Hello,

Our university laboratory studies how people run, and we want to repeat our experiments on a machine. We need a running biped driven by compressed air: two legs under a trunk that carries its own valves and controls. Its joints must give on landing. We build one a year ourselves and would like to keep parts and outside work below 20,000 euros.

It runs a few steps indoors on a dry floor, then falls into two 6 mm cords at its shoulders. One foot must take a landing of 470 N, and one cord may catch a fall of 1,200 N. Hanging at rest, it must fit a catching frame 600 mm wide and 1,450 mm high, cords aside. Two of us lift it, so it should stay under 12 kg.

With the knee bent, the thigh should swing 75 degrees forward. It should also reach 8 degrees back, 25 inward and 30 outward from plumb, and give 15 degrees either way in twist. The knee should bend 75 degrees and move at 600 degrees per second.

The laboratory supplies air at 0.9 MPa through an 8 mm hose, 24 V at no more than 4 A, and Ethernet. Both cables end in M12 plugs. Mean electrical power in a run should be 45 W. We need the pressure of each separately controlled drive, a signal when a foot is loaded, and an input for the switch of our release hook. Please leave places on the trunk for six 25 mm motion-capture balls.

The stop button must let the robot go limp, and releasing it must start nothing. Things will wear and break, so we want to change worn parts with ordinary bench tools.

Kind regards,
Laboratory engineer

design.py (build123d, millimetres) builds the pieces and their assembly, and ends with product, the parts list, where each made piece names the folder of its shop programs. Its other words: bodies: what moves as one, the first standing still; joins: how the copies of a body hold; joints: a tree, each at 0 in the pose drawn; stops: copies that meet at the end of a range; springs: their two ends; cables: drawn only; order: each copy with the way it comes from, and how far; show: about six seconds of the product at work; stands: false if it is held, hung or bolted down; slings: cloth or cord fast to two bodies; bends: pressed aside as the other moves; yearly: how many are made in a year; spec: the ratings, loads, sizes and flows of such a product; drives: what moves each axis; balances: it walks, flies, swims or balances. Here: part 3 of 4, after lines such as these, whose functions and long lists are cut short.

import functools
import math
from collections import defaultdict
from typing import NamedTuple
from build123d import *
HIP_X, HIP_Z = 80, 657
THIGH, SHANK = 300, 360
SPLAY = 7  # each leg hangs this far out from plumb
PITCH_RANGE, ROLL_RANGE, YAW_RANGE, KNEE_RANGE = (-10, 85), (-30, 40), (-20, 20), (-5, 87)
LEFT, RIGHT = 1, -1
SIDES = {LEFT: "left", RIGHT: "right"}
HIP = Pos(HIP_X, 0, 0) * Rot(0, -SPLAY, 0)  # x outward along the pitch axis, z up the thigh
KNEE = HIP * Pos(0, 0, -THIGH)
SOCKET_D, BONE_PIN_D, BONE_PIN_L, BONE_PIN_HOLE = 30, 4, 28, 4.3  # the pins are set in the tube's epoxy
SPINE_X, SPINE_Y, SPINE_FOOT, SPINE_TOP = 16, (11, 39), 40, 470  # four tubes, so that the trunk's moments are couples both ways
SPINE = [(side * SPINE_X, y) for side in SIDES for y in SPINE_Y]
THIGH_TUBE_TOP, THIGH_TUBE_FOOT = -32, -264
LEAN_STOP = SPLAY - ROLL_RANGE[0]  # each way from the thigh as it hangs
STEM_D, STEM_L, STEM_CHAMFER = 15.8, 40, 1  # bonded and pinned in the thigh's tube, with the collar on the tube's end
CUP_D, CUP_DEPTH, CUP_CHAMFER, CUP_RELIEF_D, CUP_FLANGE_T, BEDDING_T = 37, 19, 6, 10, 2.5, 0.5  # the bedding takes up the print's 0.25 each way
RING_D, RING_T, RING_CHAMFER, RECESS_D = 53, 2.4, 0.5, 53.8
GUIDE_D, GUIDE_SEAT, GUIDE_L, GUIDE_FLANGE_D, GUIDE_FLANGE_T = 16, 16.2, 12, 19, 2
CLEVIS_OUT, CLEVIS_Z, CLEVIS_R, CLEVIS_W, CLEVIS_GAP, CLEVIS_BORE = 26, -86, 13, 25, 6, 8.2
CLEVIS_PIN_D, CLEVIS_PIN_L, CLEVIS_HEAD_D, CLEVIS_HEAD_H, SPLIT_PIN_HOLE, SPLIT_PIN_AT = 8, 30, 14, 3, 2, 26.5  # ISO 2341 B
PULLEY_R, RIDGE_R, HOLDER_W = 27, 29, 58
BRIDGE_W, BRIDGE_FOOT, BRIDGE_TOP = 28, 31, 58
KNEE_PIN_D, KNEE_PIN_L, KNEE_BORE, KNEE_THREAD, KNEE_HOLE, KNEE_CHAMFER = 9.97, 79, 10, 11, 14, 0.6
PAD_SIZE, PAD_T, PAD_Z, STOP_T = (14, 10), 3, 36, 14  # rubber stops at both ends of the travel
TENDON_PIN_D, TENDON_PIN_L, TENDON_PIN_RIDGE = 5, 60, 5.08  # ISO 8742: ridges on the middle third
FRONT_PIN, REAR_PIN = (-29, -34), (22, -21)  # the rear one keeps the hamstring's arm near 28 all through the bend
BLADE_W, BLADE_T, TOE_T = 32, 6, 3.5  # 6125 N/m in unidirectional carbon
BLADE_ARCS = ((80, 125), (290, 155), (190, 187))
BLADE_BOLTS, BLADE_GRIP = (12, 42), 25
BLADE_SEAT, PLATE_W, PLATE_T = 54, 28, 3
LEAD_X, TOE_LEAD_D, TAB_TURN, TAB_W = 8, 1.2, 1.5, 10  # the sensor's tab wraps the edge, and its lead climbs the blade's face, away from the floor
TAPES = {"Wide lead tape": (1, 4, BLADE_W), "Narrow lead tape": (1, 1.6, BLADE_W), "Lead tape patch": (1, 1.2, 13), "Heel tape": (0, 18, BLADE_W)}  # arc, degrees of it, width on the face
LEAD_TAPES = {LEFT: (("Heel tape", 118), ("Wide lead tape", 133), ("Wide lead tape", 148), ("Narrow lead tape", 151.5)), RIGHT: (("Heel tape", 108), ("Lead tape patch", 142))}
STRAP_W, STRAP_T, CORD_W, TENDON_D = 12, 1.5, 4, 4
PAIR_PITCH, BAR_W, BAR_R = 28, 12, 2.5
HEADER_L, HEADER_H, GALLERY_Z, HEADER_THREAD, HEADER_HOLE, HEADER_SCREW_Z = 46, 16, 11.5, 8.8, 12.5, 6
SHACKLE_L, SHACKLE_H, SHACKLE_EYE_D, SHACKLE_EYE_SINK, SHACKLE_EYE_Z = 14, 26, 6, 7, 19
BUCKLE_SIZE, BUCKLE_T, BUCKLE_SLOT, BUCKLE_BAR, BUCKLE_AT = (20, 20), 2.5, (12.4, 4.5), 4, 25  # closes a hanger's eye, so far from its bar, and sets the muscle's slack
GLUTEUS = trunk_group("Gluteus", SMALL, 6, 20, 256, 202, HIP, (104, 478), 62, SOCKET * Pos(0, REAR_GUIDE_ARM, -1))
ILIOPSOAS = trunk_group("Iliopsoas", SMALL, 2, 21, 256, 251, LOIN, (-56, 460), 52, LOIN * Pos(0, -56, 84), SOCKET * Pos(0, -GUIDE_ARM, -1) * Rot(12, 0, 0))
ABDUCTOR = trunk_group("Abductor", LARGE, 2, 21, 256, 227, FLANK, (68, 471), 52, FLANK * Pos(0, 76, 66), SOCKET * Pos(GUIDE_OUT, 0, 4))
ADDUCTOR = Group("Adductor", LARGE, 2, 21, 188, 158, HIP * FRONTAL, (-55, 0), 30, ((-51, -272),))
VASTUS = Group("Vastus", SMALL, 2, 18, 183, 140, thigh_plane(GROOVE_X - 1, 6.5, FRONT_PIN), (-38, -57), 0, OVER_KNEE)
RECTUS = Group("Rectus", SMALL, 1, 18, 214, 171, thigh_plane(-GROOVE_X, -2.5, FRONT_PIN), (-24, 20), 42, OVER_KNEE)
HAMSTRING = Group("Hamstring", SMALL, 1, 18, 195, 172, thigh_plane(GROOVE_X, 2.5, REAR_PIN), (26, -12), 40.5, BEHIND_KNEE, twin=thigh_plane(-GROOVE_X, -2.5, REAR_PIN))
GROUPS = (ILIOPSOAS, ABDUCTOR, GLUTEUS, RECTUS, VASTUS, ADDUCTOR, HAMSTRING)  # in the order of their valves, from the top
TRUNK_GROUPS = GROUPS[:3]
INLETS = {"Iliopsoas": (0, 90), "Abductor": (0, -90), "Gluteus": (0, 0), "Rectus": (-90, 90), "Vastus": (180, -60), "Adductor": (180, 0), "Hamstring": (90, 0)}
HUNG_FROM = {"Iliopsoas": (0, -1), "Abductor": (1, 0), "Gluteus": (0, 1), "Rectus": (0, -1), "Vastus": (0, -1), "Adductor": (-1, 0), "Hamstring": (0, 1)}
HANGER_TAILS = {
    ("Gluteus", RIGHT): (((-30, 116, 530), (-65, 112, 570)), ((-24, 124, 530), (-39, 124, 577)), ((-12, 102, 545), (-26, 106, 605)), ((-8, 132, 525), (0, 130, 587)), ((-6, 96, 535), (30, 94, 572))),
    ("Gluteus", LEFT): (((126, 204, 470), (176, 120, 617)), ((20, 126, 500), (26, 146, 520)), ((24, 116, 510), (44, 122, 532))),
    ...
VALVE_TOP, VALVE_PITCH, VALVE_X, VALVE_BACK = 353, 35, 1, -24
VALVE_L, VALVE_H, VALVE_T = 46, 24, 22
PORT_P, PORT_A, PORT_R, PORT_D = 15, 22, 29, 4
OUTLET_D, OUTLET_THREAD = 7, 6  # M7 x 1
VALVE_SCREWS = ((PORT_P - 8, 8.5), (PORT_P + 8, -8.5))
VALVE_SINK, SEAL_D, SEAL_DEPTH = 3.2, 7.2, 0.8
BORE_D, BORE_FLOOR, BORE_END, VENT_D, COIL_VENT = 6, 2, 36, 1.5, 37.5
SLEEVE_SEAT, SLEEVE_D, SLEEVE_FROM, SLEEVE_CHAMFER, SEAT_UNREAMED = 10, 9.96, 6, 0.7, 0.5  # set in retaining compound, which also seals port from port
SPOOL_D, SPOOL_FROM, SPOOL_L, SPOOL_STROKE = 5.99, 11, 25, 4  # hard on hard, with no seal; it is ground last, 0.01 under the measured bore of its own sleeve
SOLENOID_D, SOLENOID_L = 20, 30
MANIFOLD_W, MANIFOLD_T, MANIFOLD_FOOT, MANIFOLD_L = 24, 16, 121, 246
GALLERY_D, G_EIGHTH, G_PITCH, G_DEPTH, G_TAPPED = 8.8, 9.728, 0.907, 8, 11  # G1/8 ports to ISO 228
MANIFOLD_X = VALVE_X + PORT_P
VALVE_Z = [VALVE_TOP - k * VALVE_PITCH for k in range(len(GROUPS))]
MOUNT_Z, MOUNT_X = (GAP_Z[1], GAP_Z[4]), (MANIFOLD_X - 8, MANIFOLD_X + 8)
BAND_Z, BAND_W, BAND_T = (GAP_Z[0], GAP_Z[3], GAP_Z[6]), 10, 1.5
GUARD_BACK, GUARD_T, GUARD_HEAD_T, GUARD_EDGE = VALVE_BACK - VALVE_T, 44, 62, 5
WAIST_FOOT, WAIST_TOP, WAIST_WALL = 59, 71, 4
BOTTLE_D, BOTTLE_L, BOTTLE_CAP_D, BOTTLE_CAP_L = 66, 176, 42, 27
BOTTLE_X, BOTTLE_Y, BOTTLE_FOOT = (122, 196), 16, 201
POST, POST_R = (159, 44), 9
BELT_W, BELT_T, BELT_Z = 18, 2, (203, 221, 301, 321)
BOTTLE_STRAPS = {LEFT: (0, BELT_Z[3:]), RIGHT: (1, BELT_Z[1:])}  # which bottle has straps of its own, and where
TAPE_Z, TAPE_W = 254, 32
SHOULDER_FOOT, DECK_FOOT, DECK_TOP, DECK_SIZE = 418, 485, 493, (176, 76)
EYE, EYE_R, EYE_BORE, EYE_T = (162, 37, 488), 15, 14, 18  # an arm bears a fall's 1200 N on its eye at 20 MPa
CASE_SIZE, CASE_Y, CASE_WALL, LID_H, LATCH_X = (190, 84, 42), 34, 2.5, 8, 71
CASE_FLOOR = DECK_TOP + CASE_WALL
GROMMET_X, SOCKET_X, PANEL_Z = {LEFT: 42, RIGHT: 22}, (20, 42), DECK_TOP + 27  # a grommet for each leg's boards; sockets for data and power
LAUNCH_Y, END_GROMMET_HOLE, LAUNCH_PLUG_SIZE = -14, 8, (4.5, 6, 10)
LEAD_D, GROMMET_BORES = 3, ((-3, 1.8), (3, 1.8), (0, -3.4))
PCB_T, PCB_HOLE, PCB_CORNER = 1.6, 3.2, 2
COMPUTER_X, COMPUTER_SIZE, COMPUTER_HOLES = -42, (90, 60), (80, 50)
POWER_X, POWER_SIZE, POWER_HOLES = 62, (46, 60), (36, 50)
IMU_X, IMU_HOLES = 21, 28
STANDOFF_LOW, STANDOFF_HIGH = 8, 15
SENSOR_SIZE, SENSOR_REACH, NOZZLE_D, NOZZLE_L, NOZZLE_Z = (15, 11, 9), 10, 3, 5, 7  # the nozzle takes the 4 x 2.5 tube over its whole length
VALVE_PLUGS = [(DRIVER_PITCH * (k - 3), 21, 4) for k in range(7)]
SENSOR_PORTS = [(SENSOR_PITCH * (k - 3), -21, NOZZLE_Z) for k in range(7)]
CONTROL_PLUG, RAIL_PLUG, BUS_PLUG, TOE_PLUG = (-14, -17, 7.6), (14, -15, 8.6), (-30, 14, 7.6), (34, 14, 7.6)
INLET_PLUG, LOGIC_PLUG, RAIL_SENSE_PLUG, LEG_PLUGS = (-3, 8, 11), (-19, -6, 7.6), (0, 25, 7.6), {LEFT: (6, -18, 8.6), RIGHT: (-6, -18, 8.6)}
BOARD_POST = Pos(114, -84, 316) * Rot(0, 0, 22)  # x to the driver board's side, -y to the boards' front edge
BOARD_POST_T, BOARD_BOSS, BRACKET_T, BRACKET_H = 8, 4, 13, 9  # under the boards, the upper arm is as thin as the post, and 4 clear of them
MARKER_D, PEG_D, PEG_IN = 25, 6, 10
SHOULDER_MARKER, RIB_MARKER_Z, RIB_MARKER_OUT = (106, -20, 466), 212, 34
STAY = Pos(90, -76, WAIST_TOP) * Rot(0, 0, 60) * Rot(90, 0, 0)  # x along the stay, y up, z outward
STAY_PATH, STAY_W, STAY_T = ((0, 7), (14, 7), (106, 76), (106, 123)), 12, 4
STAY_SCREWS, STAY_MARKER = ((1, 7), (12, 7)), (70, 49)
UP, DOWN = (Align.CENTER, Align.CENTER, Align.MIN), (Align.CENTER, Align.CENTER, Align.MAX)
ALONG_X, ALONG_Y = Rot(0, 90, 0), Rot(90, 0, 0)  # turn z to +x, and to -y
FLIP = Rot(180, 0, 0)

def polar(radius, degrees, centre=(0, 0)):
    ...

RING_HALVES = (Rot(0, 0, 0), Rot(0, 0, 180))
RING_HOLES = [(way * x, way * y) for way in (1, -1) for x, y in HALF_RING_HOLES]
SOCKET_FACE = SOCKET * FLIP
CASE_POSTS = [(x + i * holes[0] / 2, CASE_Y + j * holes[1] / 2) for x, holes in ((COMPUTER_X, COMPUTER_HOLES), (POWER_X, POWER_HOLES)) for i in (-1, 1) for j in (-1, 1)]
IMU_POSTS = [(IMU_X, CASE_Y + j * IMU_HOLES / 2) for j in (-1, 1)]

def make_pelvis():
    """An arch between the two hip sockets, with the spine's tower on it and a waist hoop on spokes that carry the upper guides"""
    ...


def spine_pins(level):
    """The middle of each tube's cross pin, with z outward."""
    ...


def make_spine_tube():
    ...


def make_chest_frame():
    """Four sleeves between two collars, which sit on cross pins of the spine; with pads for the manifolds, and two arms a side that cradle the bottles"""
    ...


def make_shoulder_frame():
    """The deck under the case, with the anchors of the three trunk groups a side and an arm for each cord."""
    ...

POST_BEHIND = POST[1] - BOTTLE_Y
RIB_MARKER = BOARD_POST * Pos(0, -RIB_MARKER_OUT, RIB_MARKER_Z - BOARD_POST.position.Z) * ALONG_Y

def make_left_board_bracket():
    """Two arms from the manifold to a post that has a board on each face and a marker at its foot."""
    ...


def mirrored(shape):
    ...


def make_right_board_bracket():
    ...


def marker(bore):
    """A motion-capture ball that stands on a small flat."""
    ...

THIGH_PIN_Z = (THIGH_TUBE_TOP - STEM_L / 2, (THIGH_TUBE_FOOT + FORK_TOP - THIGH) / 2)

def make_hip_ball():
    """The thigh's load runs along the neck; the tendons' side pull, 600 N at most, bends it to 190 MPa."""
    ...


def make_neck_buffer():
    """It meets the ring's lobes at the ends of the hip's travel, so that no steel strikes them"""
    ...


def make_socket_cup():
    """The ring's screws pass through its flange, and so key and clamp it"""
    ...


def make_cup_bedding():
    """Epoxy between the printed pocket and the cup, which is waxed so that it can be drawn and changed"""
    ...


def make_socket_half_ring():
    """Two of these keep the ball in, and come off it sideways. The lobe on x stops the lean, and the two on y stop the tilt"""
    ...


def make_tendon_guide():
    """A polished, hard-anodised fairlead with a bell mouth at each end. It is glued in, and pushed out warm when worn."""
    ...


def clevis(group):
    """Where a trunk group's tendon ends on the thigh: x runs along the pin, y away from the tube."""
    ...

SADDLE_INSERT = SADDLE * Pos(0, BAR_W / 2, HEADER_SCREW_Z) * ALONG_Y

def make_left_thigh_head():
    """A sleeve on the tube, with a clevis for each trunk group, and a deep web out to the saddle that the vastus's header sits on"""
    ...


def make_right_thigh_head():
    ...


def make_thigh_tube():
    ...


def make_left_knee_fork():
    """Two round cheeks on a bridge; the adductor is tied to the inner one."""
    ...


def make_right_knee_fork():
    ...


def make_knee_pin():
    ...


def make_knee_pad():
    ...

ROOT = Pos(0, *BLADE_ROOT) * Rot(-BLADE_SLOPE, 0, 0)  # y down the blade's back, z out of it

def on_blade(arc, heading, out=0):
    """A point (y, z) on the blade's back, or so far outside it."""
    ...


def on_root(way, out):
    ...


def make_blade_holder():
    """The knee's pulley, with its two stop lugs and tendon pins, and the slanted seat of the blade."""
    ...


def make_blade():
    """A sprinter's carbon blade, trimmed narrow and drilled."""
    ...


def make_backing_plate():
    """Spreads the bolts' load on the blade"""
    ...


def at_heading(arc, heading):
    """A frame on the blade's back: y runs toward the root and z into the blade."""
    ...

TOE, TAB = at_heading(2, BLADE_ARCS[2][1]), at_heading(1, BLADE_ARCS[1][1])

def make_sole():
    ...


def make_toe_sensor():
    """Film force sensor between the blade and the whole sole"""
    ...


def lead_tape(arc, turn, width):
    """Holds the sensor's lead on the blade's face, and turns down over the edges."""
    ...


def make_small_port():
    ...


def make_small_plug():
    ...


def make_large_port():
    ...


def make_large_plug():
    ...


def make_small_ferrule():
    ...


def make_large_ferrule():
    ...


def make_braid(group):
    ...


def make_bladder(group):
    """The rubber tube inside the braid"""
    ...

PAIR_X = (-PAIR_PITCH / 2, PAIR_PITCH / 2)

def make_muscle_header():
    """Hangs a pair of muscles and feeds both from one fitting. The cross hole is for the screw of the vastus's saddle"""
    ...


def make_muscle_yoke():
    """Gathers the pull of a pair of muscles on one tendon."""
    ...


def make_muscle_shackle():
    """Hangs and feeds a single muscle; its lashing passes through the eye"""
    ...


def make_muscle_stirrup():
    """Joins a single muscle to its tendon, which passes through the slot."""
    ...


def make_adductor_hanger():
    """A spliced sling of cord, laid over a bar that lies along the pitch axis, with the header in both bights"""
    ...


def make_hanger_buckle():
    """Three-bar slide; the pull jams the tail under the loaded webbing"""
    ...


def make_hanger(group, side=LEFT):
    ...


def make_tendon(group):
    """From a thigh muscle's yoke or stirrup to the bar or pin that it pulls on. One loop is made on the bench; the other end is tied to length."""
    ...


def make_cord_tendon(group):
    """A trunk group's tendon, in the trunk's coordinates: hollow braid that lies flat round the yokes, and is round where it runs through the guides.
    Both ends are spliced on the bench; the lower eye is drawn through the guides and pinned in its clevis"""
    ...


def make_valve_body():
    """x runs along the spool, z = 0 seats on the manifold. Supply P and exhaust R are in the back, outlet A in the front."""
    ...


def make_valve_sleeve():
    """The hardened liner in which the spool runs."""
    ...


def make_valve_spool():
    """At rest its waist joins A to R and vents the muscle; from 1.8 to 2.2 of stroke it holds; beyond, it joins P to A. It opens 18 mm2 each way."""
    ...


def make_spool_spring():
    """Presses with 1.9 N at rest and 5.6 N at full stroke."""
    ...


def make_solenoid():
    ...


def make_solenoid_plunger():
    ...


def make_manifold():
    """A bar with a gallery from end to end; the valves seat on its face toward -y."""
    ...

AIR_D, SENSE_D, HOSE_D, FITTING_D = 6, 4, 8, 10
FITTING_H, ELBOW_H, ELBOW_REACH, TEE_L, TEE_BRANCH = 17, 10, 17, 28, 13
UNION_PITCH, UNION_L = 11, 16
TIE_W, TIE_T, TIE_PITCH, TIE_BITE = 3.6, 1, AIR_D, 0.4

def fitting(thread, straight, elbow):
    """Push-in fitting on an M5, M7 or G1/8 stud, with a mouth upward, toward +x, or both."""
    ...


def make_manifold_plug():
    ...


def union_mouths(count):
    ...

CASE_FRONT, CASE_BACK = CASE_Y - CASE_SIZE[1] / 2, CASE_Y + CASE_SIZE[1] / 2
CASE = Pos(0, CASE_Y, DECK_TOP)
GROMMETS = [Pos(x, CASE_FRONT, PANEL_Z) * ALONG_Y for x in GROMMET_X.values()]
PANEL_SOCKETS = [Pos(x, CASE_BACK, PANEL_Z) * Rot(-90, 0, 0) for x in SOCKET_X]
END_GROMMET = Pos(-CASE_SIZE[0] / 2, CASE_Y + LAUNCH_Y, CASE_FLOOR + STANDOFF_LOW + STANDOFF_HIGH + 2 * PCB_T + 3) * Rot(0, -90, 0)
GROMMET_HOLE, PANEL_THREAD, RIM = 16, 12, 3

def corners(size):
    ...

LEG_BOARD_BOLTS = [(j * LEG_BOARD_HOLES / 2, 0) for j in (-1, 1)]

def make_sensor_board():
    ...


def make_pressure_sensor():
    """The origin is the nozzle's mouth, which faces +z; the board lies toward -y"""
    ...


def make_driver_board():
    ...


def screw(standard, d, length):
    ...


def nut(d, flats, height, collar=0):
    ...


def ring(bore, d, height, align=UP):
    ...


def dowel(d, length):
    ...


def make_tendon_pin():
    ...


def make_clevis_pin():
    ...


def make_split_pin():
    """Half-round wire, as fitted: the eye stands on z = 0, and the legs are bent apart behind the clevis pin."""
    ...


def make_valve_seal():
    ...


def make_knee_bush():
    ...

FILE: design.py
def standoff(length):
    thread, pitch, stud, flats = 3, 0.5, 6, 5.5
    with BuildPart() as part:
        Cylinder(0.59 * flats, length, align=UP)
        chamfer(part.edges().filter_by(GeomType.CIRCLE), 0.08 * flats)
        with BuildSketch():
            RegularPolygon(flats / 2, 6, major_radius=False, rotation=30)
        extrude(amount=length, mode=Mode.INTERSECT)
        with Locations((0, 0, length)):
            Cylinder(thread / 2, stud, align=DOWN, mode=Mode.SUBTRACT)
        Cylinder(thread / 2 - 0.65 * pitch, 1.5 * pitch, align=DOWN)
        with Locations((0, 0, -1.5 * pitch)):
            Cylinder(thread / 2, stud - 1.5 * pitch, align=DOWN)
        chamfer(part.edges().group_by(Axis.Z)[0], 0.6 * pitch)
    return part.part


def sided(place, side, across="x"):
    """The place on that side of the robot. across: the piece's own axis along which it is symmetric, or mirrored."""
    if side == LEFT:
        return place
    plane = Plane(place)
    origin, x, z = (Vector(-v.X, v.Y, v.Z) for v in (plane.origin, plane.x_dir, plane.z_dir))
    return Plane(origin, -x if across == "x" else x, z).location


# ======== Where each copy sits, what it is joined to, and when it goes in

TRUNK = Pos(0, 0, HIP_Z)
PLACES, BODIES = defaultdict(list), defaultdict(list)
JOINS, ORDER, JOINTS, STOPS, SPRINGS, SLINGS, BENDS = [], [], [], [], [], [], []
SWINGS = defaultdict(list)
BACK, OUT = (0, 0, -1), (0, 0, 1)


def point(place):
    return [round(v, 3) for v in (TRUNK * place).position]


def heading(place, way=OUT):
    return [round(v, 5) for v in (place * Pos(way)).position - place.position]


def put(name, place, body="trunk", joins=()):
    """Adds a copy at a place in the trunk's coordinates. joins: (other copy, how)."""
    PLACES[name].append(TRUNK * place)
    copy = f"{name}-{len(PLACES[name])}"
    BODIES[body].append(copy)
    JOINS.extend([copy, other, how] for other, how in joins)
    return copy


def step(steps, copies, place=Location(), travel=40, way=OUT):
    steps.append({"put": list(copies), "from": heading(place, way), "travel": travel} if steps else {"put": list(copies)})


def fit(steps, name, place, body="trunk", joins=(), travel=40, way=OUT):
    """Adds a copy and the step that brings it in along its own axis."""
    copy = put(name, place, body, joins)
    step(steps, [copy], place, travel, way)
    return copy


def fit_all(steps, name, places, body="trunk", joins=(), travel=40, way=OUT):
    copies = [put(name, place, body, joins) for place in places]
    step(steps, copies, places[0], travel, way)
    return copies


def wrap(steps, name, place, body="trunk", joins=(), how="tied"):
    copy = put(name, place, body, joins)
    steps.append({"put": [copy], "in_place": how})
    return copy


def built_aside(steps, name, group, place=Location(), travel=80, way=OUT):
    ORDER.append({"group": name, "steps": group})
    step(steps, ["@" + name], place, travel, way)


def inserts(steps, places, into, body="trunk"):
    fit_all(steps, "Insert M3", places, body, [(into, "press")], 10)


def bone_pins(steps, places, socket, body="trunk"):
    for place in places:
        fit(steps, "Bone pin", place * Pos(0, 0, -BONE_PIN_L / 2), body, [(socket, "glue")], BONE_PIN_L + 6)


def build_frame():
    pelvis = fit(ORDER, "Pelvis", Location())
    for side in SIDES:
        inserts(ORDER, [sided(SOCKET_FACE * Pos(*hole, -CUP_FLANGE_T), side) for hole in RING_HOLES], pelvis)
        inserts(ORDER, [sided(STAY * Pos(*hole), side) for hole in STAY_SCREWS], pelvis)
        for guide in (guide for group in TRUNK_GROUPS for guide in group.guides):
            fit(ORDER, "Tendon guide", sided(guide, side), joins=[(pelvis, "glue")], travel=GUIDE_L + 1, way=BACK)
    tubes = fit_all(ORDER, "Spine tube", [Pos(*at, SPINE_FOOT) for at in SPINE], joins=[(pelvis, "glue")], travel=60)
    bone_pins(ORDER, spine_pins(0), pelvis)
    for pin, tube in zip(spine_pins(1), tubes):
        bone_pins(ORDER, [pin], tube)
    chest = fit(ORDER, "Chest frame", Location(), joins=[(tube, "glue") for tube in tubes], travel=300)
    inserts(ORDER, [Pos(side * x, VALVE_BACK + MANIFOLD_T, z) * ALONG_Y for side in SIDES for x in MOUNT_X for z in MOUNT_Z], chest)
    shoulder = fit(ORDER, "Shoulder frame", Location(), joins=[(tube, "glue") for tube in tubes], travel=70)
    bone_pins(ORDER, spine_pins(2), shoulder)
    inserts(ORDER, [Pos(x, y, DECK_TOP) for x, y in CASE_POSTS + IMU_POSTS], shoulder)
    return pelvis, chest, shoulder


def build_thigh(side, pelvis):
    name = SIDES[side]
    thigh, hip, knee, face = f"{name} thigh", sided(HIP, side), sided(KNEE, side), sided(SOCKET_FACE, side)
    fit(ORDER, "Socket cup", face, travel=30)
    wrap(ORDER, "Cup bedding", face, joins=[(pelvis, "glue")], how="poured")
    steps = []
    ball = fit(steps, "Hip ball", hip * FLIP, thigh)
    halves = [fit(steps, "Socket half ring", face * half, travel=20, way=(1, 0, 0)) for half in RING_HALVES]
    built_aside(ORDER, f"{name} ball and ring", steps, face, 30)
    fit_all(ORDER, "Button screw M3x10", [face * Pos(*hole, RING_T) for hole in RING_HOLES], travel=30)
    buffer = wrap(ORDER, "Neck buffer", hip * FLIP, thigh, [(ball, "glue")], "wound")
    steps = []
    tube = fit(steps, "Thigh tube", hip * Pos(0, 0, THIGH_TUBE_FOOT) * Rot(0, 0, 90), thigh, [(ball, "glue")])
    head = fit(steps, f"{name.title()} thigh head", hip, thigh, [(tube, "glue")], 80)
    inserts(steps, [sided(HIP * SADDLE_INSERT, side)], head, thigh)
    fork = fit(steps, f"{name.title()} knee fork", knee, thigh, [(tube, "glue")], 50, BACK)
    bone_pins(steps, [hip * Pos(0, 0, THIGH_PIN_Z[1]) * ALONG_Y], fork, thigh)
    pads = [fit(steps, "Knee pad", knee * Pos(0, way * BRIDGE_W / 2, PAD_Z) * Rot(-way * 90, 0, 0), thigh, [(fork, "glue")], 10) for way in (-1, 1)]
    built_aside(ORDER, thigh, steps, hip, STEM_L + 5, BACK)
    bone_pins(ORDER, [hip * Pos(0, 0, THIGH_PIN_Z[0]) * ALONG_Y], head, thigh)
    roll = sorted(side * (limit - SPLAY) for limit in ROLL_RANGE)
    JOINTS.append({"name": f"{name} hip joint", "type": "ball", "on": "trunk", "moves": thigh, "at": point(hip), "axis": heading(hip),
                   "range": {"tilt": list(PITCH_RANGE), "lean": roll, "turn": list(YAW_RANGE)},
                   "after": {f"{name} knee joint": 60}})  # the hamstrings cross both joints: the thigh rises fully only with the knee bent
    STOPS.extend({"joint": f"{name} hip joint.tilt", "at": limit, "between": [buffer, halves[0]]} for limit in PITCH_RANGE)
    STOPS.append({"joint": f"{name} hip joint.lean", "at": -side * LEAN_STOP, "between": [buffer, halves[side == LEFT]]})
    return pads


def build_shank(side, pads):
    name = SIDES[side]
    thigh, shank, knee, steps = f"{name} thigh", f"{name} shank", sided(KNEE, side), []
    holder = fit(steps, "Blade holder", knee, shank)
    ends = [knee * Rot(0, way * 90, 0) for way in (1, -1)]
    for end in ends:
        fit(steps, "Knee bush", end * Pos(0, 0, HOLDER_W / 2), shank, [(holder, "press")], 20)
    fit_all(steps, "Tendon pin", [knee * Pos(-TENDON_PIN_L / 2, *pin) * ALONG_X for pin in (FRONT_PIN, REAR_PIN)], shank, [(holder, "press")], 65)
    blade = put("Blade", knee, shank)
    step(steps, [blade], knee * ROOT)
    fit(steps, "Backing plate", knee * ROOT, shank)
    fit_all(steps, "Blade bolt", [knee * ROOT * Pos(0, way, PLATE_T) for way in BLADE_BOLTS], shank, travel=50)
    nuts = [knee * ROOT * Pos(0, way, -BLADE_T - BLADE_GRIP) * FLIP for way in BLADE_BOLTS]
    fit_all(steps, "Washer M6", nuts, shank, travel=45)
    fit_all(steps, "Lock nut M6", [place * Pos(0, 0, 1.6) for place in nuts], shank, travel=45)
    film = wrap(steps, "Toe sensor", knee * TOE, shank, [(blade, "glue")], "wound")
    step(steps, [put("Sole", knee * TOE, shank, [(film, "glue")])], knee * TAB, 20, BACK)
    for tape, at in LEAD_TAPES[side]:
        wrap(steps, tape, knee * at_heading(TAPES[tape][0], at), shank, [(blade, "glue")], "wound")
    built_aside(ORDER, shank, steps, knee, 90, BACK)
    fit(ORDER, "Knee pin", ends[0], thigh, travel=90)
    for end in ends:
        fit(ORDER, "Knee washer", end * Pos(0, 0, KNEE_PIN_L / 2), thigh, travel=10)
        fit(ORDER, "Knee screw, thread lock", end * Pos(0, 0, KNEE_PIN_L / 2 + 1), thigh, travel=15)
    JOINTS.append({"name": f"{name} knee joint", "type": "hinge", "on": thigh, "moves": shank, "at": point(knee), "axis": heading(knee, (1, 0, 0)), "range": list(KNEE_RANGE)})
    STOPS.extend({"joint": f"{name} knee joint", "at": limit, "between": [holder, pad]} for limit, pad in zip(KNEE_RANGE, pads))


def muscle_inlet(group, side, row=0):
    """The elbow on a group's header, turned the way that its tube comes."""
    turned, swivel = INLETS[group.name]
    length = HEADER_L if group.count > 1 else SHACKLE_L
    return sided(group.frame * group.along(group.drop, row) * Rot(0, 0, turned) * Pos(length / 2, 0, GALLERY_Z) * ALONG_X * Rot(0, 0, 180 + swivel), side, "y")


def top_body(group, side):
    """What carries a muscle's header. Those of rectus and adductor swing in their hangers, and are bodies of their own."""
    if group.guides:
        return "trunk"
    return f"{SIDES[side]} {group.name.lower()} top" if group in (RECTUS, ADDUCTOR) else f"{SIDES[side]} thigh"


def build_strand(group, side, upper, lower):
    """Each muscle or pair is crimped on the bench between its header and yoke, then hung from the skeleton."""
    end, single = group.end, group.count == 1
    headers, yokes, (out, back) = [], [], HUNG_FROM[group.name]
    for row in group.rows:
        seat = group.frame * group.along(group.drop, row)
        top, foot = sided(seat * Rot(0, 0, INLETS[group.name][0]), side, "y"), sided(seat * Pos(0, 0, -group.span) * FLIP, side, "y")
        steps, below = [], []
        headers.append(fit(steps, "Muscle shackle" if single else "Muscle header", top, upper))
        yokes.append(fit(below, "Muscle stirrup" if single else "Muscle yoke", foot, lower))
        places = [sided(seat * Pos(x, 0, 0), side, "y") for x in ((0,) if single else PAIR_X)]
        feet = [at * Pos(0, 0, -group.span) * FLIP for at in places]
        ports = fit_all(steps, f"{end.name} port", places, upper, [(headers[-1], "glue")], 12, BACK)  # the glue is thread sealant
        plugs = fit_all(below, f"{end.name} plug", feet, lower, [(yokes[-1], "glue")], 12, BACK)  # the glue is thread lock
        for at, under, port, plug in zip(places, feet, ports, plugs):
            rings = [fit(order, f"{end.name} ferrule", place * Pos(0, 0, -end.head), body, [(stud, "crimp")], 25, BACK)
                     for order, place, body, stud in ((steps, at, upper, port), (below, under, lower, plug))]
            neck = at * Pos(0, 0, -end.head - end.collar)
            bladder = fit(steps, f"{group.name} bladder", neck, upper, [(port, "crimp")], 25, BACK)
            braid = wrap(steps, f"{group.name} braid", neck, upper, [(ring, "crimp") for ring in rings[:1 + (upper == lower)]], "threaded")
            if upper != lower:
                SLINGS.extend([sleeve, upper, lower] for sleeve in (bladder, braid))
                BENDS.extend([f"{SIDES[side].title()} shorts half-1", sleeve] for sleeve in (bladder, braid))
        fit(steps, "Elbow M5", muscle_inlet(group, side, row), upper, travel=10)
        label = f"{SIDES[side]} {group.name.lower()} {len(PLACES['Elbow M5'])}"
        built_aside(steps, label + " yoke", below, top, 25, BACK)
        built_aside(ORDER, label, steps, travel=30, way=(side * out, back, 0))
    return headers, yokes

def build_muscles(group, side):
    """A group with its hangers and tendons. Nothing is sewn on the robot: each loop is slipped on, buckled, pinned or tied.
    Webbing is bonded to the middle of a pair's header or yoke, so that it cannot creep along it and load one muscle more than the other."""
    name = SIDES[side]
    thigh, shank = f"{name} thigh", f"{name} shank"
    for strand in group.strands:
        upper, lower, frame = top_body(group, side), "trunk" if group.guides else thigh, sided(strand.frame, side)
        if upper != lower:
            JOINTS.append({"name": upper, "type": "ball", "on": "trunk", "moves": upper, "at": point(frame * Pos(0, *group.origin)), "axis": heading(sided(HIP, side)), "slack": True})
            SWINGS[side].append(upper)
        headers, yokes = build_strand(strand, side, upper, lower)
        if group is VASTUS:
            fit(ORDER, "Button screw M3x16", sided(HIP * SADDLE_INSERT * Pos(0, 0, BAR_W), side), thigh, travel=20)
        else:
            hanger = wrap(ORDER, hanger_name(group, side), frame, upper, [(header, "glue") for header in headers if group.guides])
        if group is HAMSTRING:
            SLINGS.append([hanger, "trunk", thigh])
        if group.guides:
            buckle = put("Hanger buckle", frame * group.along(BUCKLE_AT) * Rot(-90, 0, 0) * Pos(0, 0, STRAP_T))
            ORDER.append({"put": [buckle], "along": hanger})
            tendon = wrap(ORDER, f"{name.title()} {group.name.lower()} tendon", Location(), how="threaded")
            pin = sided(HIP * clevis(group) * Rot(0, 90 if group is ILIOPSOAS else -90, 0) * Pos(0, 0, CLEVIS_W / 2), side)  # its head faces the muscle that passes
            fit(ORDER, "Clevis pin", pin, thigh, travel=CLEVIS_PIN_L + 2)
            wrap(ORDER, "Split pin", pin * Pos(0, CLEVIS_PIN_D / 2, -SPLIT_PIN_AT) * Rot(-90, 0, 0), thigh, how="opened")
        else:
            tendon = wrap(ORDER, f"{group.name} tendon", frame, lower, [(yokes[0], "glue")] * (group is ADDUCTOR))
        if group is not ADDUCTOR:
            SLINGS.append([tendon, lower, thigh if group.guides else shank])
    return headers[0], tendon


def hanger_name(group, side):
    return f"{SIDES[side].title()} {group.name.lower()} hanger" if (group.name, side) in HANGER_TAILS else f"{group.name} hanger"


def valve_place(group, side):
    return sided(Pos(VALVE_X, VALVE_BACK, VALVE_Z[GROUPS.index(group)]) * ALONG_Y, side, "y")


def build_valve(order, group, side):
    place, steps, name = valve_place(group, side), [], f"{SIDES[side]} {group.name.lower()} valve"
    bore = place * Pos(0, 0, VALVE_T / 2) * ALONG_X
    body = fit(steps, "Valve body", place)
    fit(steps, "Valve sleeve", bore * Pos(0, 0, SLEEVE_FROM), joins=[(body, "glue")], travel=45)
    spring = fit(steps, "Spool spring", bore * Pos(0, 0, BORE_FLOOR), travel=50)
    # Spool and plunger are not joined: the spring keeps them together, so that they move as one
    fit(steps, "Valve spool", bore * Pos(0, 0, SPOOL_FROM), name, travel=45)
    nose = bore * Pos(0, 0, VALVE_L)
    step(steps, [put("Solenoid", nose), put("Solenoid plunger", nose, name)], nose, 15)
    fit(steps, "Valve seal", place * Pos(PORT_P, 0, SEAL_DEPTH / 2), travel=5, way=BACK)
    built_aside(order, name, steps, place, 30)
    fit_all(order, "Cap screw M3x25", [place * Pos(*at, VALVE_T - VALVE_SINK) for at in VALVE_SCREWS], travel=30)
    fit(order, "Straight fitting M7", place * Pos(PORT_A, 0, VALVE_T), travel=10)
    JOINTS.append({"name": name, "type": "slide", "on": "trunk", "moves": name, "at": point(bore), "axis": heading(bore, BACK), "range": [0, SPOOL_STROKE]})
    SPRINGS.append({"copy": spring, "from": ["trunk", point(bore * Pos(0, 0, BORE_FLOOR))], "to": [name, point(bore * Pos(0, 0, SPOOL_FROM))]})


MANIFOLD = Pos(MANIFOLD_X, VALVE_BACK + MANIFOLD_T / 2, MANIFOLD_FOOT)
MANIFOLD_INLET = MANIFOLD * Pos(0, 0, MANIFOLD_L) * Rot(0, 0, 20)
BOARD_OUT = BOARD_POST_T / 2 + BOARD_BOSS
DRIVER_BOARD, SENSOR_BOARD = (BOARD_POST * Rot(0, way * 90, 0) * Pos(0, 0, BOARD_OUT) for way in (1, -1))


def sensor_port(k, side):
    """The nozzle that listens to the k-th valve."""
    return sided(SENSOR_BOARD * Pos(SENSOR_PORTS[-1 - k]) * ALONG_Y, side)


def build_valve_bank(side):
    name, steps = SIDES[side], []
    bar = sided(MANIFOLD, side)
    manifold = fit(steps, "Manifold", bar)
    fit(steps, "Manifold plug", bar * FLIP, travel=15)
    fit(steps, "Elbow G1/8", sided(MANIFOLD_INLET, side, "y"), travel=15)
    for group in GROUPS:
        build_valve(steps, group, side)
    built_aside(ORDER, f"{name} valve bank", steps, travel=120, way=(0, -1, 0))
    bracket = fit(ORDER, f"{name.title()} board bracket", Location(), travel=100, way=(0, -1, 0))
    fit_all(ORDER, "Cap screw M3x35", [Pos(side * x, VALVE_BACK - BRACKET_T, z) * ALONG_Y for x in MOUNT_X for z in MOUNT_Z])
    fit(ORDER, "Driver board", sided(DRIVER_BOARD, side), travel=20)
    fit_all(ORDER, "Cap screw M3x25", [sided(DRIVER_BOARD * Pos(*at, PCB_T), side) for at in LEG_BOARD_BOLTS], travel=30)
    steps = []
    pcb = fit(steps, "Sensor board", sided(SENSOR_BOARD, side))
    fit_all(steps, "Pressure sensor", [sensor_port(k, side) for k in range(len(GROUPS))], joins=[(pcb, "solder")], travel=10, way=(0, 1, 0))
    built_aside(ORDER, f"{name} sensor board", steps, sided(SENSOR_BOARD, side), 15)
    fit_all(ORDER, "Lock nut M3", [sided(SENSOR_BOARD * Pos(*at, PCB_T), side) for at in LEG_BOARD_BOLTS], travel=10)
    fit(ORDER, "Peg marker", sided(RIB_MARKER * Pos(0, 0, -MARKER_D / 2), side), joins=[(bracket, "glue")], travel=15)
    return manifold


def bottle_port(side, x):
    return sided(Pos(x, BOTTLE_Y, BOTTLE_FOOT) * FLIP * Rot(0, 0, 135), side, "y")


def build_bottles(side, chest):
    bottles = []
    for x, fitting_name in zip(BOTTLE_X, ("Run tee G1/8", "Straight fitting G1/8")):
        place, steps = Pos(side * x, BOTTLE_Y, BOTTLE_FOOT), []
        bottles.append(fit(steps, "Bottle", place))
        fit(steps, "Bottle cap", place * Pos(0, 0, BOTTLE_L), travel=30)
        fit(steps, fitting_name, bottle_port(side, x), travel=10)
        built_aside(ORDER, f"{SIDES[side]} bottle {len(bottles)}", steps, travel=20, way=(0, -1, 0))
    middle, tied = Pos(side * POST[0], BOTTLE_Y, 0), [(copy, "tie") for copy in (*bottles, chest)]
    wrap(ORDER, "Cluster strap", middle * Pos(0, 0, BELT_Z[0]), joins=tied)
    wrap(ORDER, "Cluster tape", middle * Pos(0, 0, TAPE_Z), joins=[(bottle, "glue") for bottle in bottles], how="wound")
    which, heights = BOTTLE_STRAPS[side]
    from_post = math.degrees(math.atan2(-POST_BEHIND, side * (BOTTLE_X[which] - POST[0])))
    for z in heights:
        wrap(ORDER, "Bottle strap", Pos(side * BOTTLE_X[which], BOTTLE_Y, z) * Rot(0, 0, from_post), joins=[(bottles[which], "tie"), (chest, "tie")])


def build_case():
    case = fit(ORDER, "Case", CASE)
    for place in GROMMETS:
        fit(ORDER, "Grommet", place, joins=[(case, "snap")], travel=10)
    fit(ORDER, "End grommet", END_GROMMET, joins=[(case, "snap")], travel=10)
    for name, place in zip(("Data socket", "Power socket"), PANEL_SOCKETS):
        fit(ORDER, name, place, travel=12)
        fit(ORDER, f"{name} nut", place * Pos(0, 0, -CASE_WALL) * FLIP, travel=8)
    fit_all(ORDER, "Short standoff", [Pos(*at, CASE_FLOOR) for at in CASE_POSTS], travel=50)
    fit(ORDER, "Inertial unit", Pos(IMU_X, CASE_Y, CASE_FLOOR), travel=50)
    fit_all(ORDER, "Button screw M3x10", [Pos(*at, CASE_FLOOR + 3) for at in IMU_POSTS], travel=50)
    for name, place in (("Processor board", PROCESSOR_BOARD), ("Power board", POWER_BOARD)):
        copy = put(name, place)
        ORDER.append({"put": [copy], "path": [[0, 0, 2], [0, -4, 0], [0, 0, 45]]})
    fit_all(ORDER, "Long standoff", [PROCESSOR_BOARD * Pos(*at, PCB_T) for at in corners(COMPUTER_HOLES)])
    fit(ORDER, "Interface board", INTERFACE_BOARD)
    screws = [place * Pos(*at, PCB_T) for place, holes in ((INTERFACE_BOARD, COMPUTER_HOLES), (POWER_BOARD, POWER_HOLES)) for at in corners(holes)]
    fit_all(ORDER, "Button screw M3x6", screws)
    rim = DECK_TOP + CASE_SIZE[2]
    fit(ORDER, "Case lid", Pos(0, CASE_Y, rim))
    fit_all(ORDER, "Case latch", [Pos(side * LATCH_X, CASE_FRONT - RIM, rim) for side in SIDES], travel=15, way=(0, -1, 0))


PROCESSOR_BOARD, POWER_BOARD = (Pos(x, CASE_Y, CASE_FLOOR + STANDOFF_LOW) for x in (COMPUTER_X, POWER_X))
INTERFACE_BOARD = PROCESSOR_BOARD * Pos(0, 0, PCB_T + STANDOFF_HIGH)


def build_markers(side, shoulder):
    fit(ORDER, "Peg marker", sided(Pos(SHOULDER_MARKER) * ALONG_X * Pos(0, 0, -MARKER_D / 2), side), joins=[(shoulder, "glue")], travel=15)
    steps = []
    fit(steps, "Marker stay", STAY if side == LEFT else sided(STAY * Pos(0, 0, STAY_T) * FLIP, side, "y"))
    fit(steps, "Button screw M3x10", sided(STAY * Pos(*STAY_MARKER) * FLIP, side), travel=10)
    fit(steps, "Screw marker", sided(STAY * Pos(*STAY_MARKER, STAY_T), side), travel=10)
    built_aside(ORDER, f"{SIDES[side]} stay", steps, sided(STAY, side), 20)
    fit_all(ORDER, "Button screw M3x10", [sided(STAY * Pos(*hole, STAY_T), side) for hole in STAY_SCREWS], travel=12)


def build_robot():
    pelvis, chest, shoulder = build_frame()
    manifolds, pulls = [build_valve_bank(side) for side in SIDES], {}
    for side in SIDES:
        build_shank(side, build_thigh(side, pelvis))
        for group in GROUPS:
            pulls[group.name, side] = build_muscles(group, side)
    for side in SIDES:
        build_markers(side, shoulder)
        build_bottles(side, chest)
    guard = fit(ORDER, "Chest guard", Pos(0, GUARD_BACK, WAIST_TOP) * ALONG_Y, travel=60)
    for z in BAND_Z:
        wrap(ORDER, "Guard band", Pos(0, 0, z - BAND_W / 2), joins=[(copy, "tie") for copy in (guard, *manifolds)])
    build_case()
    # The shorts are one garment, pulled on over the blades and held by its waistband. They only drape on the thighs, and stop nothing
    for side, name in SIDES.items():
        SLINGS.append([wrap(ORDER, f"{name.title()} shorts half", Location(), joins=[("Left shorts half-1", "sew")] * (side == RIGHT), how="opened"), "trunk", f"{name} thigh"])
    return pulls


PULLS = build_robot()


# ======== Tubes, leads and cords. Points count from the hip centres, on the left side.

CABLES = []
WHITE_TUBE, BLUE_TUBE, DARK_TUBE, BLACK_LEAD, RED_LEAD, RED_CORD = "#eceae2 plastic", "#5566b8 plastic", "#3a3c3e plastic", "black rubber", "#a3201c plastic", "#c8361f fabric"
LOGIC_LEAD, GREY_LEAD = "#d9b51e plastic", "#a8a8a4 plastic"  # red is kept for 24 V

# From each valve: the centre and heading of its sensor tee, then the loop to the muscle
AIR_LINES = {
    "Iliopsoas": ((50, -110, 347), (10, -8, 0), ((82, -134, 362), (93, -136, 394), (96, -110, 422))),
    "Abductor": ((52, -110, 304), (10, -8, -1), ((92, -143, 312), (120, -160, 342), (135, -160, 389), (131, -125, 428), (120, -76, 430), (110, -36, 434))),
    "Gluteus": ((52, -110, 264), (10, -8, -1), ((92, -143, 272), (126, -166, 316), (151, -165, 389), (151, -125, 450))),
    "Rectus": ((50, -110, 234), (10, -8, -5), ((86, -130, 205), (98, -122, 162), (84, -100, 122), (58, -76, 94), (44, -68, 50), (16, -62, 22), (9, -48, -8))),
    "Vastus": ((48, -110, 197), (9, -9, -7), ((78, -142, 165), (102, -150, 130), (114, -114, 104), (110, -62, 86), (112, -52, 45), (120, -60, 7), (107, -66, -19))),
    "Adductor": ((46, -110, 161), (8, -8, -8), ((63, -129, 136), (58, -124, 110), (46, -96, 98), (42, -60, 97), (38, -20, 88), (36, 32, 90), (32, 54, 58), (21, 61, 35), (18, 38, 10))),  # its bow in the shorts pays out as the hip tilts
    "Hamstring": ((50, -104, 133), (10, -4, -4), ((83, -110, 106), (81, -87, 90), (43, -51, 113), (42, -24, 112), (42, 14, 108))),
}
# Three lines run otherwise on one side: the right adductor's loops before the guard, and the left gluteus's and abductor's are tied together at the shoulder
OWN_LINES = {
    ("Adductor", RIGHT): ((26, -110, 171), (-2, -10, -3), ((10, -138, 148), (6, -142, 108), (32, -126, 86), (45, -98, 92), *AIR_LINES["Adductor"][2][3:])),
    ("Gluteus", LEFT): (*AIR_LINES["Gluteus"][:2], (*AIR_LINES["Gluteus"][2][:3], (142, -145, 446))),
    ("Abductor", LEFT): (*AIR_LINES["Abductor"][:2], (*AIR_LINES["Abductor"][2][:3], (124, -138, 435))),
}
TIES = [Plane(at, Vector(0, 0, 1).cross(Vector(way)), way).location for at, way in (((102, -104, 465), (-6, 10, 2)), ((96, -84, 465), (0, 10, -2)))]  # z along the tubes, y up
SENSE_LOOPS = (((64, -120, 380), (101, -130, 369)), ((63, -118, 334), (99, -132, 343)), ((59, -112, 288), (119, -133, 292)), ((59, -127, 263), (81, -142, 285)),
               ((86, -114, 246), (102, -137, 284)), ((74, -113, 202), (112, -126, 271)), ((80, -114, 184), (111, -122, 260)))  # from each tee to its sensor
OWN_SENSE_LOOPS = {("Adductor", RIGHT): ((29, -121, 197), (50, -137, 212), (86, -144, 236), (112, -128, 271))}
OVER_SHOULDER = {LEFT: ((106, -8, 442), (120, 34, 439), (132, 76, 470), (130, 92, 540), (96, 100, 572)),
                 RIGHT: ((186, -76, 456), (180, -14, 426), (206, 26, 440), (222, 52, 486), (204, 72, 543), (149, 95, 564), (92, 122, 556))}
GLUTEAL_UNION = GLUTEUS.frame * GLUTEUS.along(-24) * Pos(HEADER_L / 2 + ELBOW_H + 10, 0, 0) * FLIP * Rot(0, 0, 90)
HAMSTRING_UNION = Pos(56, 48, 50) * Rot(0, -20, 0) * Rot(16, 0, 0) * FLIP * Rot(0, 0, 180)  # hangs loose on its tubes, and follows the muscles as they swing
INLET_UNION = Pos(-112, 108, 27) * Rot(0, 0, 200) * Rot(0, 75, 0)  # takes the hose from the compressor, and hangs on its tubes
SUPPLY_LOOPS = {RIGHT: (((-148, 82, 58), (-131, 52, 122)), ((-168, 78, 48), (-190, 46, 111))),  # to the inner bottle, and to the outer
                LEFT: (((-20, 122, 30), (70, 104, 66), (114, 48, 130)), ((-20, 126, 18), (96, 108, 62), (180, 46, 136)))}
RAIL_ARCHES = {LEFT: ((60, 16, 524), (46, 11, 523)), RIGHT: ((40, 20, 529), (24, 13, 525))}  # from the power board to each grommet
LAUNCH_LEAD = ((-112, 14, 515), (-124, 0, 496), (-144, -12, 478), (-190, -8, 455), (-228, 0, 449))  # to the switch in the hook that the robot is dropped from; here unplugged
LAUNCH_PLUG = Pos(-259, 0, 452) * Rot(0, 100, 0)
RISER = ((92, -16, 188), (64, -20, 190), (48, -10, 224), (48, -6, 300), (57, -2, 349))
CORD_D, CORD_TOP = 6, 710
CORD_KNOTS = {LEFT: ((164, 520), (188, 682)), RIGHT: ((164, 520), (190, 615))}  # x and height


def mouth(place, depth=0, body="trunk"):
    """The end of a tube or lead, pushed so deep into an opening that faces along the place's z."""
    return [(body, (place * Pos(0, 0, z)).position, Vector(heading(place))) for z in ((-depth, 1) if depth else (0,))]


def via(points, side=LEFT, body="trunk", frame=Location()):
    return [(body, Vector(side * p.X, p.Y, p.Z), None) for p in ((frame * Pos(*at)).position for at in points)]


def lay(d, finish, start, stations, end):
    """Lays a cable from one mouth to another; at each point between them it runs midway between the directions from the last point and to the next."""
    stations = start + stations + [(body, at, -way) for body, at, way in reversed(end)]
    through = []
    for k, (body, at, way) in enumerate(stations):
        way = way or (stations[k + 1][1] - at).normalized() + (at - stations[k - 1][1]).normalized()
        through.append([body, point(Pos(at)), [round(v, 3) for v in way.normalized()]])
    CABLES.append({"d": d, "finish": finish, "through": through})


def elbow_mouth(place, body="trunk"):
    return mouth(place * Pos(ELBOW_REACH, 0, ELBOW_H) * ALONG_X, 6, body)


def lay_air(group, side):
    k = GROUPS.index(group)
    centre, way, loop = OWN_LINES.get((group.name, side), AIR_LINES[group.name])
    loop = via(loop, side)
    if side == LEFT and group in (GLUTEUS, ABDUCTOR):
        loop += [station for tie in TIES for station in mouth(tie * Pos(0, TIE_PITCH / 2 * (1 if group is GLUTEUS else -1), 0))]
        loop += via([(107, -46, 438)] if group is ABDUCTOR else [(101, -44, 450)])
    tee = sided(Plane(centre, Vector(way).cross(Vector(0, 0, 1)).cross(Vector(way)), way).location, side, "y")
    ORDER.append({"put": [put("Sensor tee", tee)], "from": [0, -1, 0], "travel": 20})
    lay(AIR_D, WHITE_TUBE, mouth(valve_place(group, side) * Pos(PORT_A, 0, VALVE_T + FITTING_H), 6), [], mouth(tee * FLIP * Pos(0, 0, TEE_L / 2), 10))
    onward = mouth(tee * Pos(0, 0, TEE_L / 2), 10)
    inlets = [elbow_mouth(muscle_inlet(strand, side, row), top_body(group, side)) for strand in group.strands for row in group.rows]
    if len(inlets) > 1:
        name, union, way = ("Gluteal union", GLUTEAL_UNION, [side, 0, 0]) if group is GLUTEUS else ("Hamstring union", HAMSTRING_UNION, [0, 0, -1])
        ORDER.append({"put": [put(name, sided(union, side))], "from": way, "travel": 20})
        lay(AIR_D, WHITE_TUBE, onward, loop + via(OVER_SHOULDER[side] * (group is GLUTEUS), side), mouth(sided(union, side) * FLIP * Pos(0, 0, UNION_L)))
        for inlet, at in zip(inlets, union_mouths(len(inlets))[::-1] if group is GLUTEUS else union_mouths(len(inlets))):
            lay(AIR_D, WHITE_TUBE, mouth(sided(union * Pos(at), side), 6), [], inlet)
    else:
        lay(AIR_D, WHITE_TUBE, onward, loop, inlets[0])
    port = sensor_port(k, side)
    lay(SENSE_D, DARK_TUBE, mouth(tee * Pos(TEE_BRANCH, 0, 0) * ALONG_X, 4), via(OWN_SENSE_LOOPS.get((group.name, side), SENSE_LOOPS[k]), side), mouth(port, NOZZLE_L))
    fit(ORDER, "Ear clamp", port * Pos(0, 0, -NOZZLE_L / 2), travel=10)


def lay_leads(side):
    thigh, shank = f"{SIDES[side]} thigh", f"{SIDES[side]} shank"
    driver, sensor = sided(DRIVER_BOARD, side), sided(SENSOR_BOARD, side)
    for k, group in enumerate(GROUPS):
        coil = valve_place(group, side) * Pos(VALVE_L + SOLENOID_L, 0, VALVE_T / 2) * ALONG_X
        plug = DRIVER_BOARD * Pos(VALVE_PLUGS[k]) * Rot(-90, 0, 0)
        rise = [(106 + 2.5 * (k - 2), -33, z) for z in (VALVE_Z[k] + 20, plug.position.Z - 16)] if k > 2 else [(100, -33, VALVE_Z[k] + 3), (109, -36, VALVE_Z[k] + 28)] * (k == 2)
        lay(2, RED_LEAD if k % 2 else BLACK_LEAD, mouth(coil), via(rise, side), mouth(sided(plug, side)))
    grommet = Pos(GROMMET_X[side], CASE_FRONT, PANEL_Z)
    header = INTERFACE_BOARD * Pos(44, 0, PCB_T + 3)
    lines = ((header * Pos(0, -8 + 3 * side, 0) * ALONG_X, sensor * Pos(BUS_PLUG), -26, BLACK_LEAD),
             (header * Pos(0, 6 + 3 * side, 0) * ALONG_X, driver * Pos(CONTROL_PLUG), 28, BLACK_LEAD),
             (POWER_BOARD * Pos(LEG_PLUGS[side]), driver * Pos(RAIL_PLUG), 34, RED_LEAD))
    for k, ((start, plug, out, finish), (x, z)) in enumerate(zip(lines, GROMMET_BORES)):
        gland = [("trunk", (grommet * Pos(x, y, z)).position, Vector(0, -1, 0)) for y in (CASE_WALL + 2, -3)]
        over = via(((58, -34 - 4 * k, 512), (100, -54 - 4 * k, 484), *[(114 + 5 * k, -64 - 5 * k, 456)] * (side == LEFT)), side) + via(((out, 12 - 12 * k, 96),), side, frame=BOARD_POST)
        arch = via(RAIL_ARCHES[side])
        beside = [("trunk", (plug * Pos(0, 0, 14)).position + Vector(0, 0, 16), None)]
        lay(LEAD_D, finish, mouth(start), arch * (k == 2) + gland + over + beside, mouth(plug))
    x, face, edge = side * LEAD_X, -BLADE_T - TOE_LEAD_D / 2, side * (BLADE_W + TOE_LEAD_D + 1) / 2
    climb = [(x, *on_blade(arc, at, face)) for arc, ats in ((1, range(150, 125, -5)), (0, range(125, 84, -10))) for at in ats]
    climb += [(across, *on_blade(0, at, out)) for across, at, out in ((edge - side * 1.2, 71, face - 0.8), (edge + side * 0.4, 65, -BLADE_T / 2), (edge - side * 1.2, 59, 1.5), (x, 45, 0.9))]
    up_leg = via(climb + [(x, *on_root(way, out)) for x, way, out in ((3, BLADE_SEAT + 18, 1.4), (9, BLADE_SEAT, 4.6), (10, BLADE_SEAT / 2, 4.6), (10, 0, 4.6))] + [(9.5, 42, -28), (9.5, 32, 0)], side, shank, KNEE)
    up_leg += via(((9.5, 21, 27 - THIGH), (9, 17.3, 50 - THIGH), (8, 17.6, 80 - THIGH), (4, 13, 120 - THIGH), (0, 15, -144), (0, 36, -122)), side, thigh, HIP)
    # A loop hangs in the shorts and pays out as the hip tilts
    up_trunk = via(((98, 62, -124), (98, 80, -108), (92, 80, -64), (70, 72, -10), (44, 58, 44), (36, 38, 94), (36, -20, 108), (58, -70, 118), (72, -84, 170), (76, -86, 250)), side)
    tab = sided(KNEE, side) * at_heading(1, BLADE_ARCS[1][1] - TAB_TURN) * Pos(LEAD_X, 0, -face) * Rot(-90, 0, 0)
    lay(TOE_LEAD_D, BLACK_LEAD, mouth(tab, 0, shank), up_leg + up_trunk, mouth(sensor * Pos(TOE_PLUG)))


def lay_supply():
    ORDER.append({"put": [put("Inlet union", INLET_UNION)], "from": [0, 1, 0], "travel": 20})
    for side, end in ((RIGHT, INLET_UNION), (LEFT, INLET_UNION * FLIP)):
        for at, x, loop, tee in zip(union_mouths(2), BOTTLE_X, SUPPLY_LOOPS[side], (ELBOW_H, 0)):
            lay(AIR_D, BLUE_TUBE, mouth(end * Pos(at), 6), via(loop), mouth(bottle_port(side, x) * Pos(0, 0, FITTING_H + tee)))
        lay(AIR_D, BLUE_TUBE, elbow_mouth(bottle_port(side, BOTTLE_X[0])), via(RISER, side), elbow_mouth(sided(MANIFOLD_INLET, side, "y")))
    data, power = (place * FLIP * Pos(0, 0, 8) for place in PANEL_SOCKETS)
    lay(3, RED_LEAD, mouth(power), via(((45, 54, 525), (54, 45, 526))), mouth(POWER_BOARD * Pos(INLET_PLUG)))
    lay(3, BLACK_LEAD, mouth(data), [], mouth(PROCESSOR_BOARD * Pos(44, 14, PCB_T + 7) * ALONG_X))
    lay(2, LOGIC_LEAD, mouth(POWER_BOARD * Pos(LOGIC_PLUG)), via(((IMU_X + 14, CASE_Y - 10, PANEL_Z + 1),)), mouth(PROCESSOR_BOARD * Pos(44, -14, PCB_T + 7) * ALONG_X))
    lay(2, GREY_LEAD, mouth(POWER_BOARD * Pos(RAIL_SENSE_PLUG)), via(((54, 59, 530), (26, 52, 531))), mouth(INTERFACE_BOARD * Pos(44, 12.7, PCB_T + 3) * ALONG_X))
    ORDER.append({"put": [put("Launch plug", LAUNCH_PLUG)], "from": [-1, 0, 0], "travel": 10})
    lay(2, GREY_LEAD, mouth(INTERFACE_BOARD * Pos(-44, LAUNCH_Y, PCB_T + 3) * Rot(0, -90, 0)), mouth(END_GROMMET * Pos(0, 0, 3)) + via(LAUNCH_LEAD), mouth(LAUNCH_PLUG, 4))
    lay(2, BLACK_LEAD, mouth(Pos(IMU_X, CASE_Y + 6, CASE_FLOOR + 12)), [], mouth(INTERFACE_BOARD * Pos(44, 16, PCB_T + 3) * ALONG_X))


def lay_cord(side):
    """A doubled cord through the shoulder's eye, hitched twice round itself; it catches the robot when it falls. It hangs from an elastic tether, which softens the catch."""
    x, y, z = EYE
    knots = CORD_KNOTS[side]
    standing = [(at, y, up + way * 12) for at, up in knots for way in (-1, 1)] + [(knots[-1][0], y, CORD_TOP)]
    running = [(*polar(CORD_D + 1, 90 + 90 * k, (at, y)), up + 2 * (k - 4)) for at, up in knots for k in range(9)] + [(knots[-1][0] - CORD_D, y + 3, CORD_TOP)]
    ends = [[("trunk", top[1], Vector(0, 0, -1))] for top in via((standing[-1], running[-1]), side)]
    lay(CORD_D, RED_CORD, ends[0], via(standing[-2::-1] + [(x, y - 15, z + 16), EYE, (x + 2, y + 16, z + 17)] + running[:-1], side), ends[1])


for each_side in SIDES:
    for each_group in GROUPS:
        lay_air(each_group, each_side)
    lay_leads(each_side)
    lay_cord(each_side)
lay_supply()
for each_tie in TIES:
    wrap(ORDER, "Tube tie", each_tie)


def copies(name, piece):
    return [place * piece for place in PLACES[name]]


if __name__ == "__main__":
    assembly = Compound(children=[
        *copies("Pelvis", make_pelvis()),  # Pelvis
        *copies("Insert M3", ring(3, 4, 6, DOWN)),  # Insert M3
        *copies("Tendon guide", make_tendon_guide()),  # Tendon guide
        *copies("Spine tube", make_spine_tube()),  # Spine tube
        *copies("Bone pin", dowel(BONE_PIN_D, BONE_PIN_L)),  # Bone pin
        *copies("Chest frame", make_chest_frame()),  # Chest frame
        *copies("Shoulder frame", make_shoulder_frame()),  # Shoulder frame
        *copies("Manifold", make_manifold()),  # Manifold
        *copies("Manifold plug", make_manifold_plug()),  # Manifold plug
        *copies("Elbow G1/8", fitting(G_EIGHTH, False, True)),  # Elbow G1/8
        *copies("Valve body", make_valve_body()),  # Valve body
        *copies("Valve sleeve", make_valve_sleeve()),  # Valve sleeve
        *copies("Spool spring", make_spool_spring()),  # Spool spring
        *copies("Valve spool", make_valve_spool()),  # Valve spool
        *copies("Solenoid", make_solenoid()),  # Solenoid
        *copies("Solenoid plunger", make_solenoid_plunger()),  # Solenoid plunger
        *copies("Valve seal", make_valve_seal()),  # Valve seal
        *copies("Cap screw M3x25", screw("ISO4762", 3, 25)),  # Cap screw M3x25
        *copies("Straight fitting M7", fitting(OUTLET_D, True, False)),  # Straight fitting M7
        *copies("Left board bracket", make_left_board_bracket()),  # Left board bracket
        *copies("Cap screw M3x35", screw("ISO4762", 3, 35)),  # Cap screw M3x35
        *copies("Driver board", make_driver_board()),  # Driver board
        *copies("Sensor board", make_sensor_board()),  # Sensor board
        *copies("Pressure sensor", make_pressure_sensor()),  # Pressure sensor
        *copies("Lock nut M3", nut(3, 5.5, 2.4, 1.6)),  # Lock nut M3
        *copies("Peg marker", marker(PEG_D + 0.1)),  # Peg marker
        *copies("Right board bracket", make_right_board_bracket()),  # Right board bracket
        *copies("Socket cup", make_socket_cup()),  # Socket cup
        *copies("Hip ball", make_hip_ball()),  # Hip ball
        *copies("Socket half ring", make_socket_half_ring()),  # Socket half ring
        *copies("Cup bedding", make_cup_bedding()),  # Cup bedding
        *copies("Neck buffer", make_neck_buffer()),  # Neck buffer
        *copies("Left thigh head", make_left_thigh_head()),  # Left thigh head
        *copies("Thigh tube", make_thigh_tube()),  # Thigh tube
        *copies("Left knee fork", make_left_knee_fork()),  # Left knee fork
        *copies("Knee pad", make_knee_pad()),  # Knee pad
        *copies("Blade holder", make_blade_holder()),  # Blade holder
        *copies("Knee bush", make_knee_bush()),  # Knee bush
        *copies("Tendon pin", make_tendon_pin()),  # Tendon pin
        *copies("Blade", make_blade()),  # Blade
        *copies("Backing plate", make_backing_plate()),  # Backing plate
        *copies("Blade bolt", screw("ISO7380", 6, 45)),  # Blade bolt
        *copies("Washer M6", ring(6.4, 12, 1.6)),  # Washer M6
        *copies("Lock nut M6", nut(6, 10, 5.2, 1.8)),  # Lock nut M6
        *copies("Toe sensor", make_toe_sensor()),  # Toe sensor
        *copies("Sole", make_sole()),  # Sole
        *copies("Wide lead tape", lead_tape(*TAPES["Wide lead tape"])),  # Wide lead tape
        *copies("Narrow lead tape", lead_tape(*TAPES["Narrow lead tape"])),  # Narrow lead tape
        *copies("Lead tape patch", lead_tape(*TAPES["Lead tape patch"])),  # Lead tape patch
        *copies("Heel tape", lead_tape(*TAPES["Heel tape"])),  # Heel tape
        *copies("Knee pin", make_knee_pin()),  # Knee pin
        *copies("Knee washer", ring(5.3, 15, 1)),  # Knee washer
        *copies("Knee screw, thread lock", screw("ISO7380", 5, 10)),  # Knee screw, thread lock
        *copies("Muscle header", make_muscle_header()),  # Muscle header
        *copies("Muscle yoke", make_muscle_yoke()),  # Muscle yoke
        *copies("Small port", make_small_port()),  # Small port
        *copies("Small plug", make_small_plug()),  # Small plug
        *copies("Small ferrule", make_small_ferrule()),  # Small ferrule
        *copies("Iliopsoas bladder", make_bladder(ILIOPSOAS)),  # Iliopsoas bladder
        *copies("Iliopsoas braid", make_braid(ILIOPSOAS)),  # Iliopsoas braid
        *copies("Elbow M5", fitting(5, False, True)),  # Elbow M5
        *copies("Left iliopsoas hanger", make_hanger(ILIOPSOAS, LEFT)),  # Left iliopsoas hanger
        *copies("Left iliopsoas tendon", make_cord_tendon(ILIOPSOAS)),  # Left iliopsoas tendon
        *copies("Right iliopsoas tendon", mirrored(make_cord_tendon(ILIOPSOAS))),  # Right iliopsoas tendon
        *copies("Hanger buckle", make_hanger_buckle()),  # Hanger buckle
        *copies("Clevis pin", make_clevis_pin()),  # Clevis pin
        *copies("Split pin", make_split_pin()),  # Split pin
        *copies("Large port", make_large_port()),  # Large port
        *copies("Large plug", make_large_plug()),  # Large plug
        *copies("Large ferrule", make_large_ferrule()),  # Large ferrule
        *copies("Abductor bladder", make_bladder(ABDUCTOR)),  # Abductor bladder

        *copies("Abductor braid", make_braid(ABDUCTOR)),  # Abductor braid
        *copies("Left abductor hanger", make_hanger(ABDUCTOR, LEFT)),  # Left abductor hanger
        *copies("Left abductor tendon", make_cord_tendon(ABDUCTOR)),  # Left abductor tendon
        *copies("Right abductor tendon", mirrored(make_cord_tendon(ABDUCTOR))),  # Right abductor tendon
        *copies("Gluteus bladder", make_bladder(GLUTEUS)),  # Gluteus bladder
        *copies("Gluteus braid", make_braid(GLUTEUS)),  # Gluteus braid
        *copies("Left gluteus hanger", make_hanger(GLUTEUS, LEFT)),  # Left gluteus hanger
        *copies("Left gluteus tendon", make_cord_tendon(GLUTEUS)),  # Left gluteus tendon
        *copies("Right gluteus tendon", mirrored(make_cord_tendon(GLUTEUS))),  # Right gluteus tendon
        *copies("Muscle shackle", make_muscle_shackle()),  # Muscle shackle
        *copies("Muscle stirrup", make_muscle_stirrup()),  # Muscle stirrup
        *copies("Rectus bladder", make_bladder(RECTUS)),  # Rectus bladder
        *copies("Rectus braid", make_braid(RECTUS)),  # Rectus braid
        *copies("Rectus hanger", make_hanger(RECTUS)),  # Rectus hanger
        *copies("Rectus tendon", make_tendon(RECTUS)),  # Rectus tendon
        *copies("Vastus bladder", make_bladder(VASTUS)),  # Vastus bladder
        *copies("Vastus braid", make_braid(VASTUS)),  # Vastus braid
        *copies("Button screw M3x16", screw("ISO7380", 3, 16)),  # Button screw M3x16
        *copies("Vastus tendon", make_tendon(VASTUS)),  # Vastus tendon
        *copies("Adductor bladder", make_bladder(ADDUCTOR)),  # Adductor bladder
        *copies("Adductor braid", make_braid(ADDUCTOR)),  # Adductor braid
        *copies("Adductor hanger", make_adductor_hanger()),  # Adductor hanger
        *copies("Adductor tendon", make_tendon(ADDUCTOR)),  # Adductor tendon
        *copies("Hamstring bladder", make_bladder(HAMSTRING)),  # Hamstring bladder
        *copies("Hamstring braid", make_braid(HAMSTRING)),  # Hamstring braid
        *copies("Hamstring hanger", make_hanger(HAMSTRING)),  # Hamstring hanger
        *copies("Hamstring tendon", make_tendon(HAMSTRING)),  # Hamstring tendon
        *copies("Right thigh head", make_right_thigh_head()),  # Right thigh head
        *copies("Right knee fork", make_right_knee_fork()),  # Right knee fork
        *copies("Right iliopsoas hanger", make_hanger(ILIOPSOAS, RIGHT)),  # Right iliopsoas hanger
        *copies("Right abductor hanger", make_hanger(ABDUCTOR, RIGHT)),  # Right abductor hanger
        *copies("Right gluteus hanger", make_hanger(GLUTEUS, RIGHT)),  # Right gluteus hanger
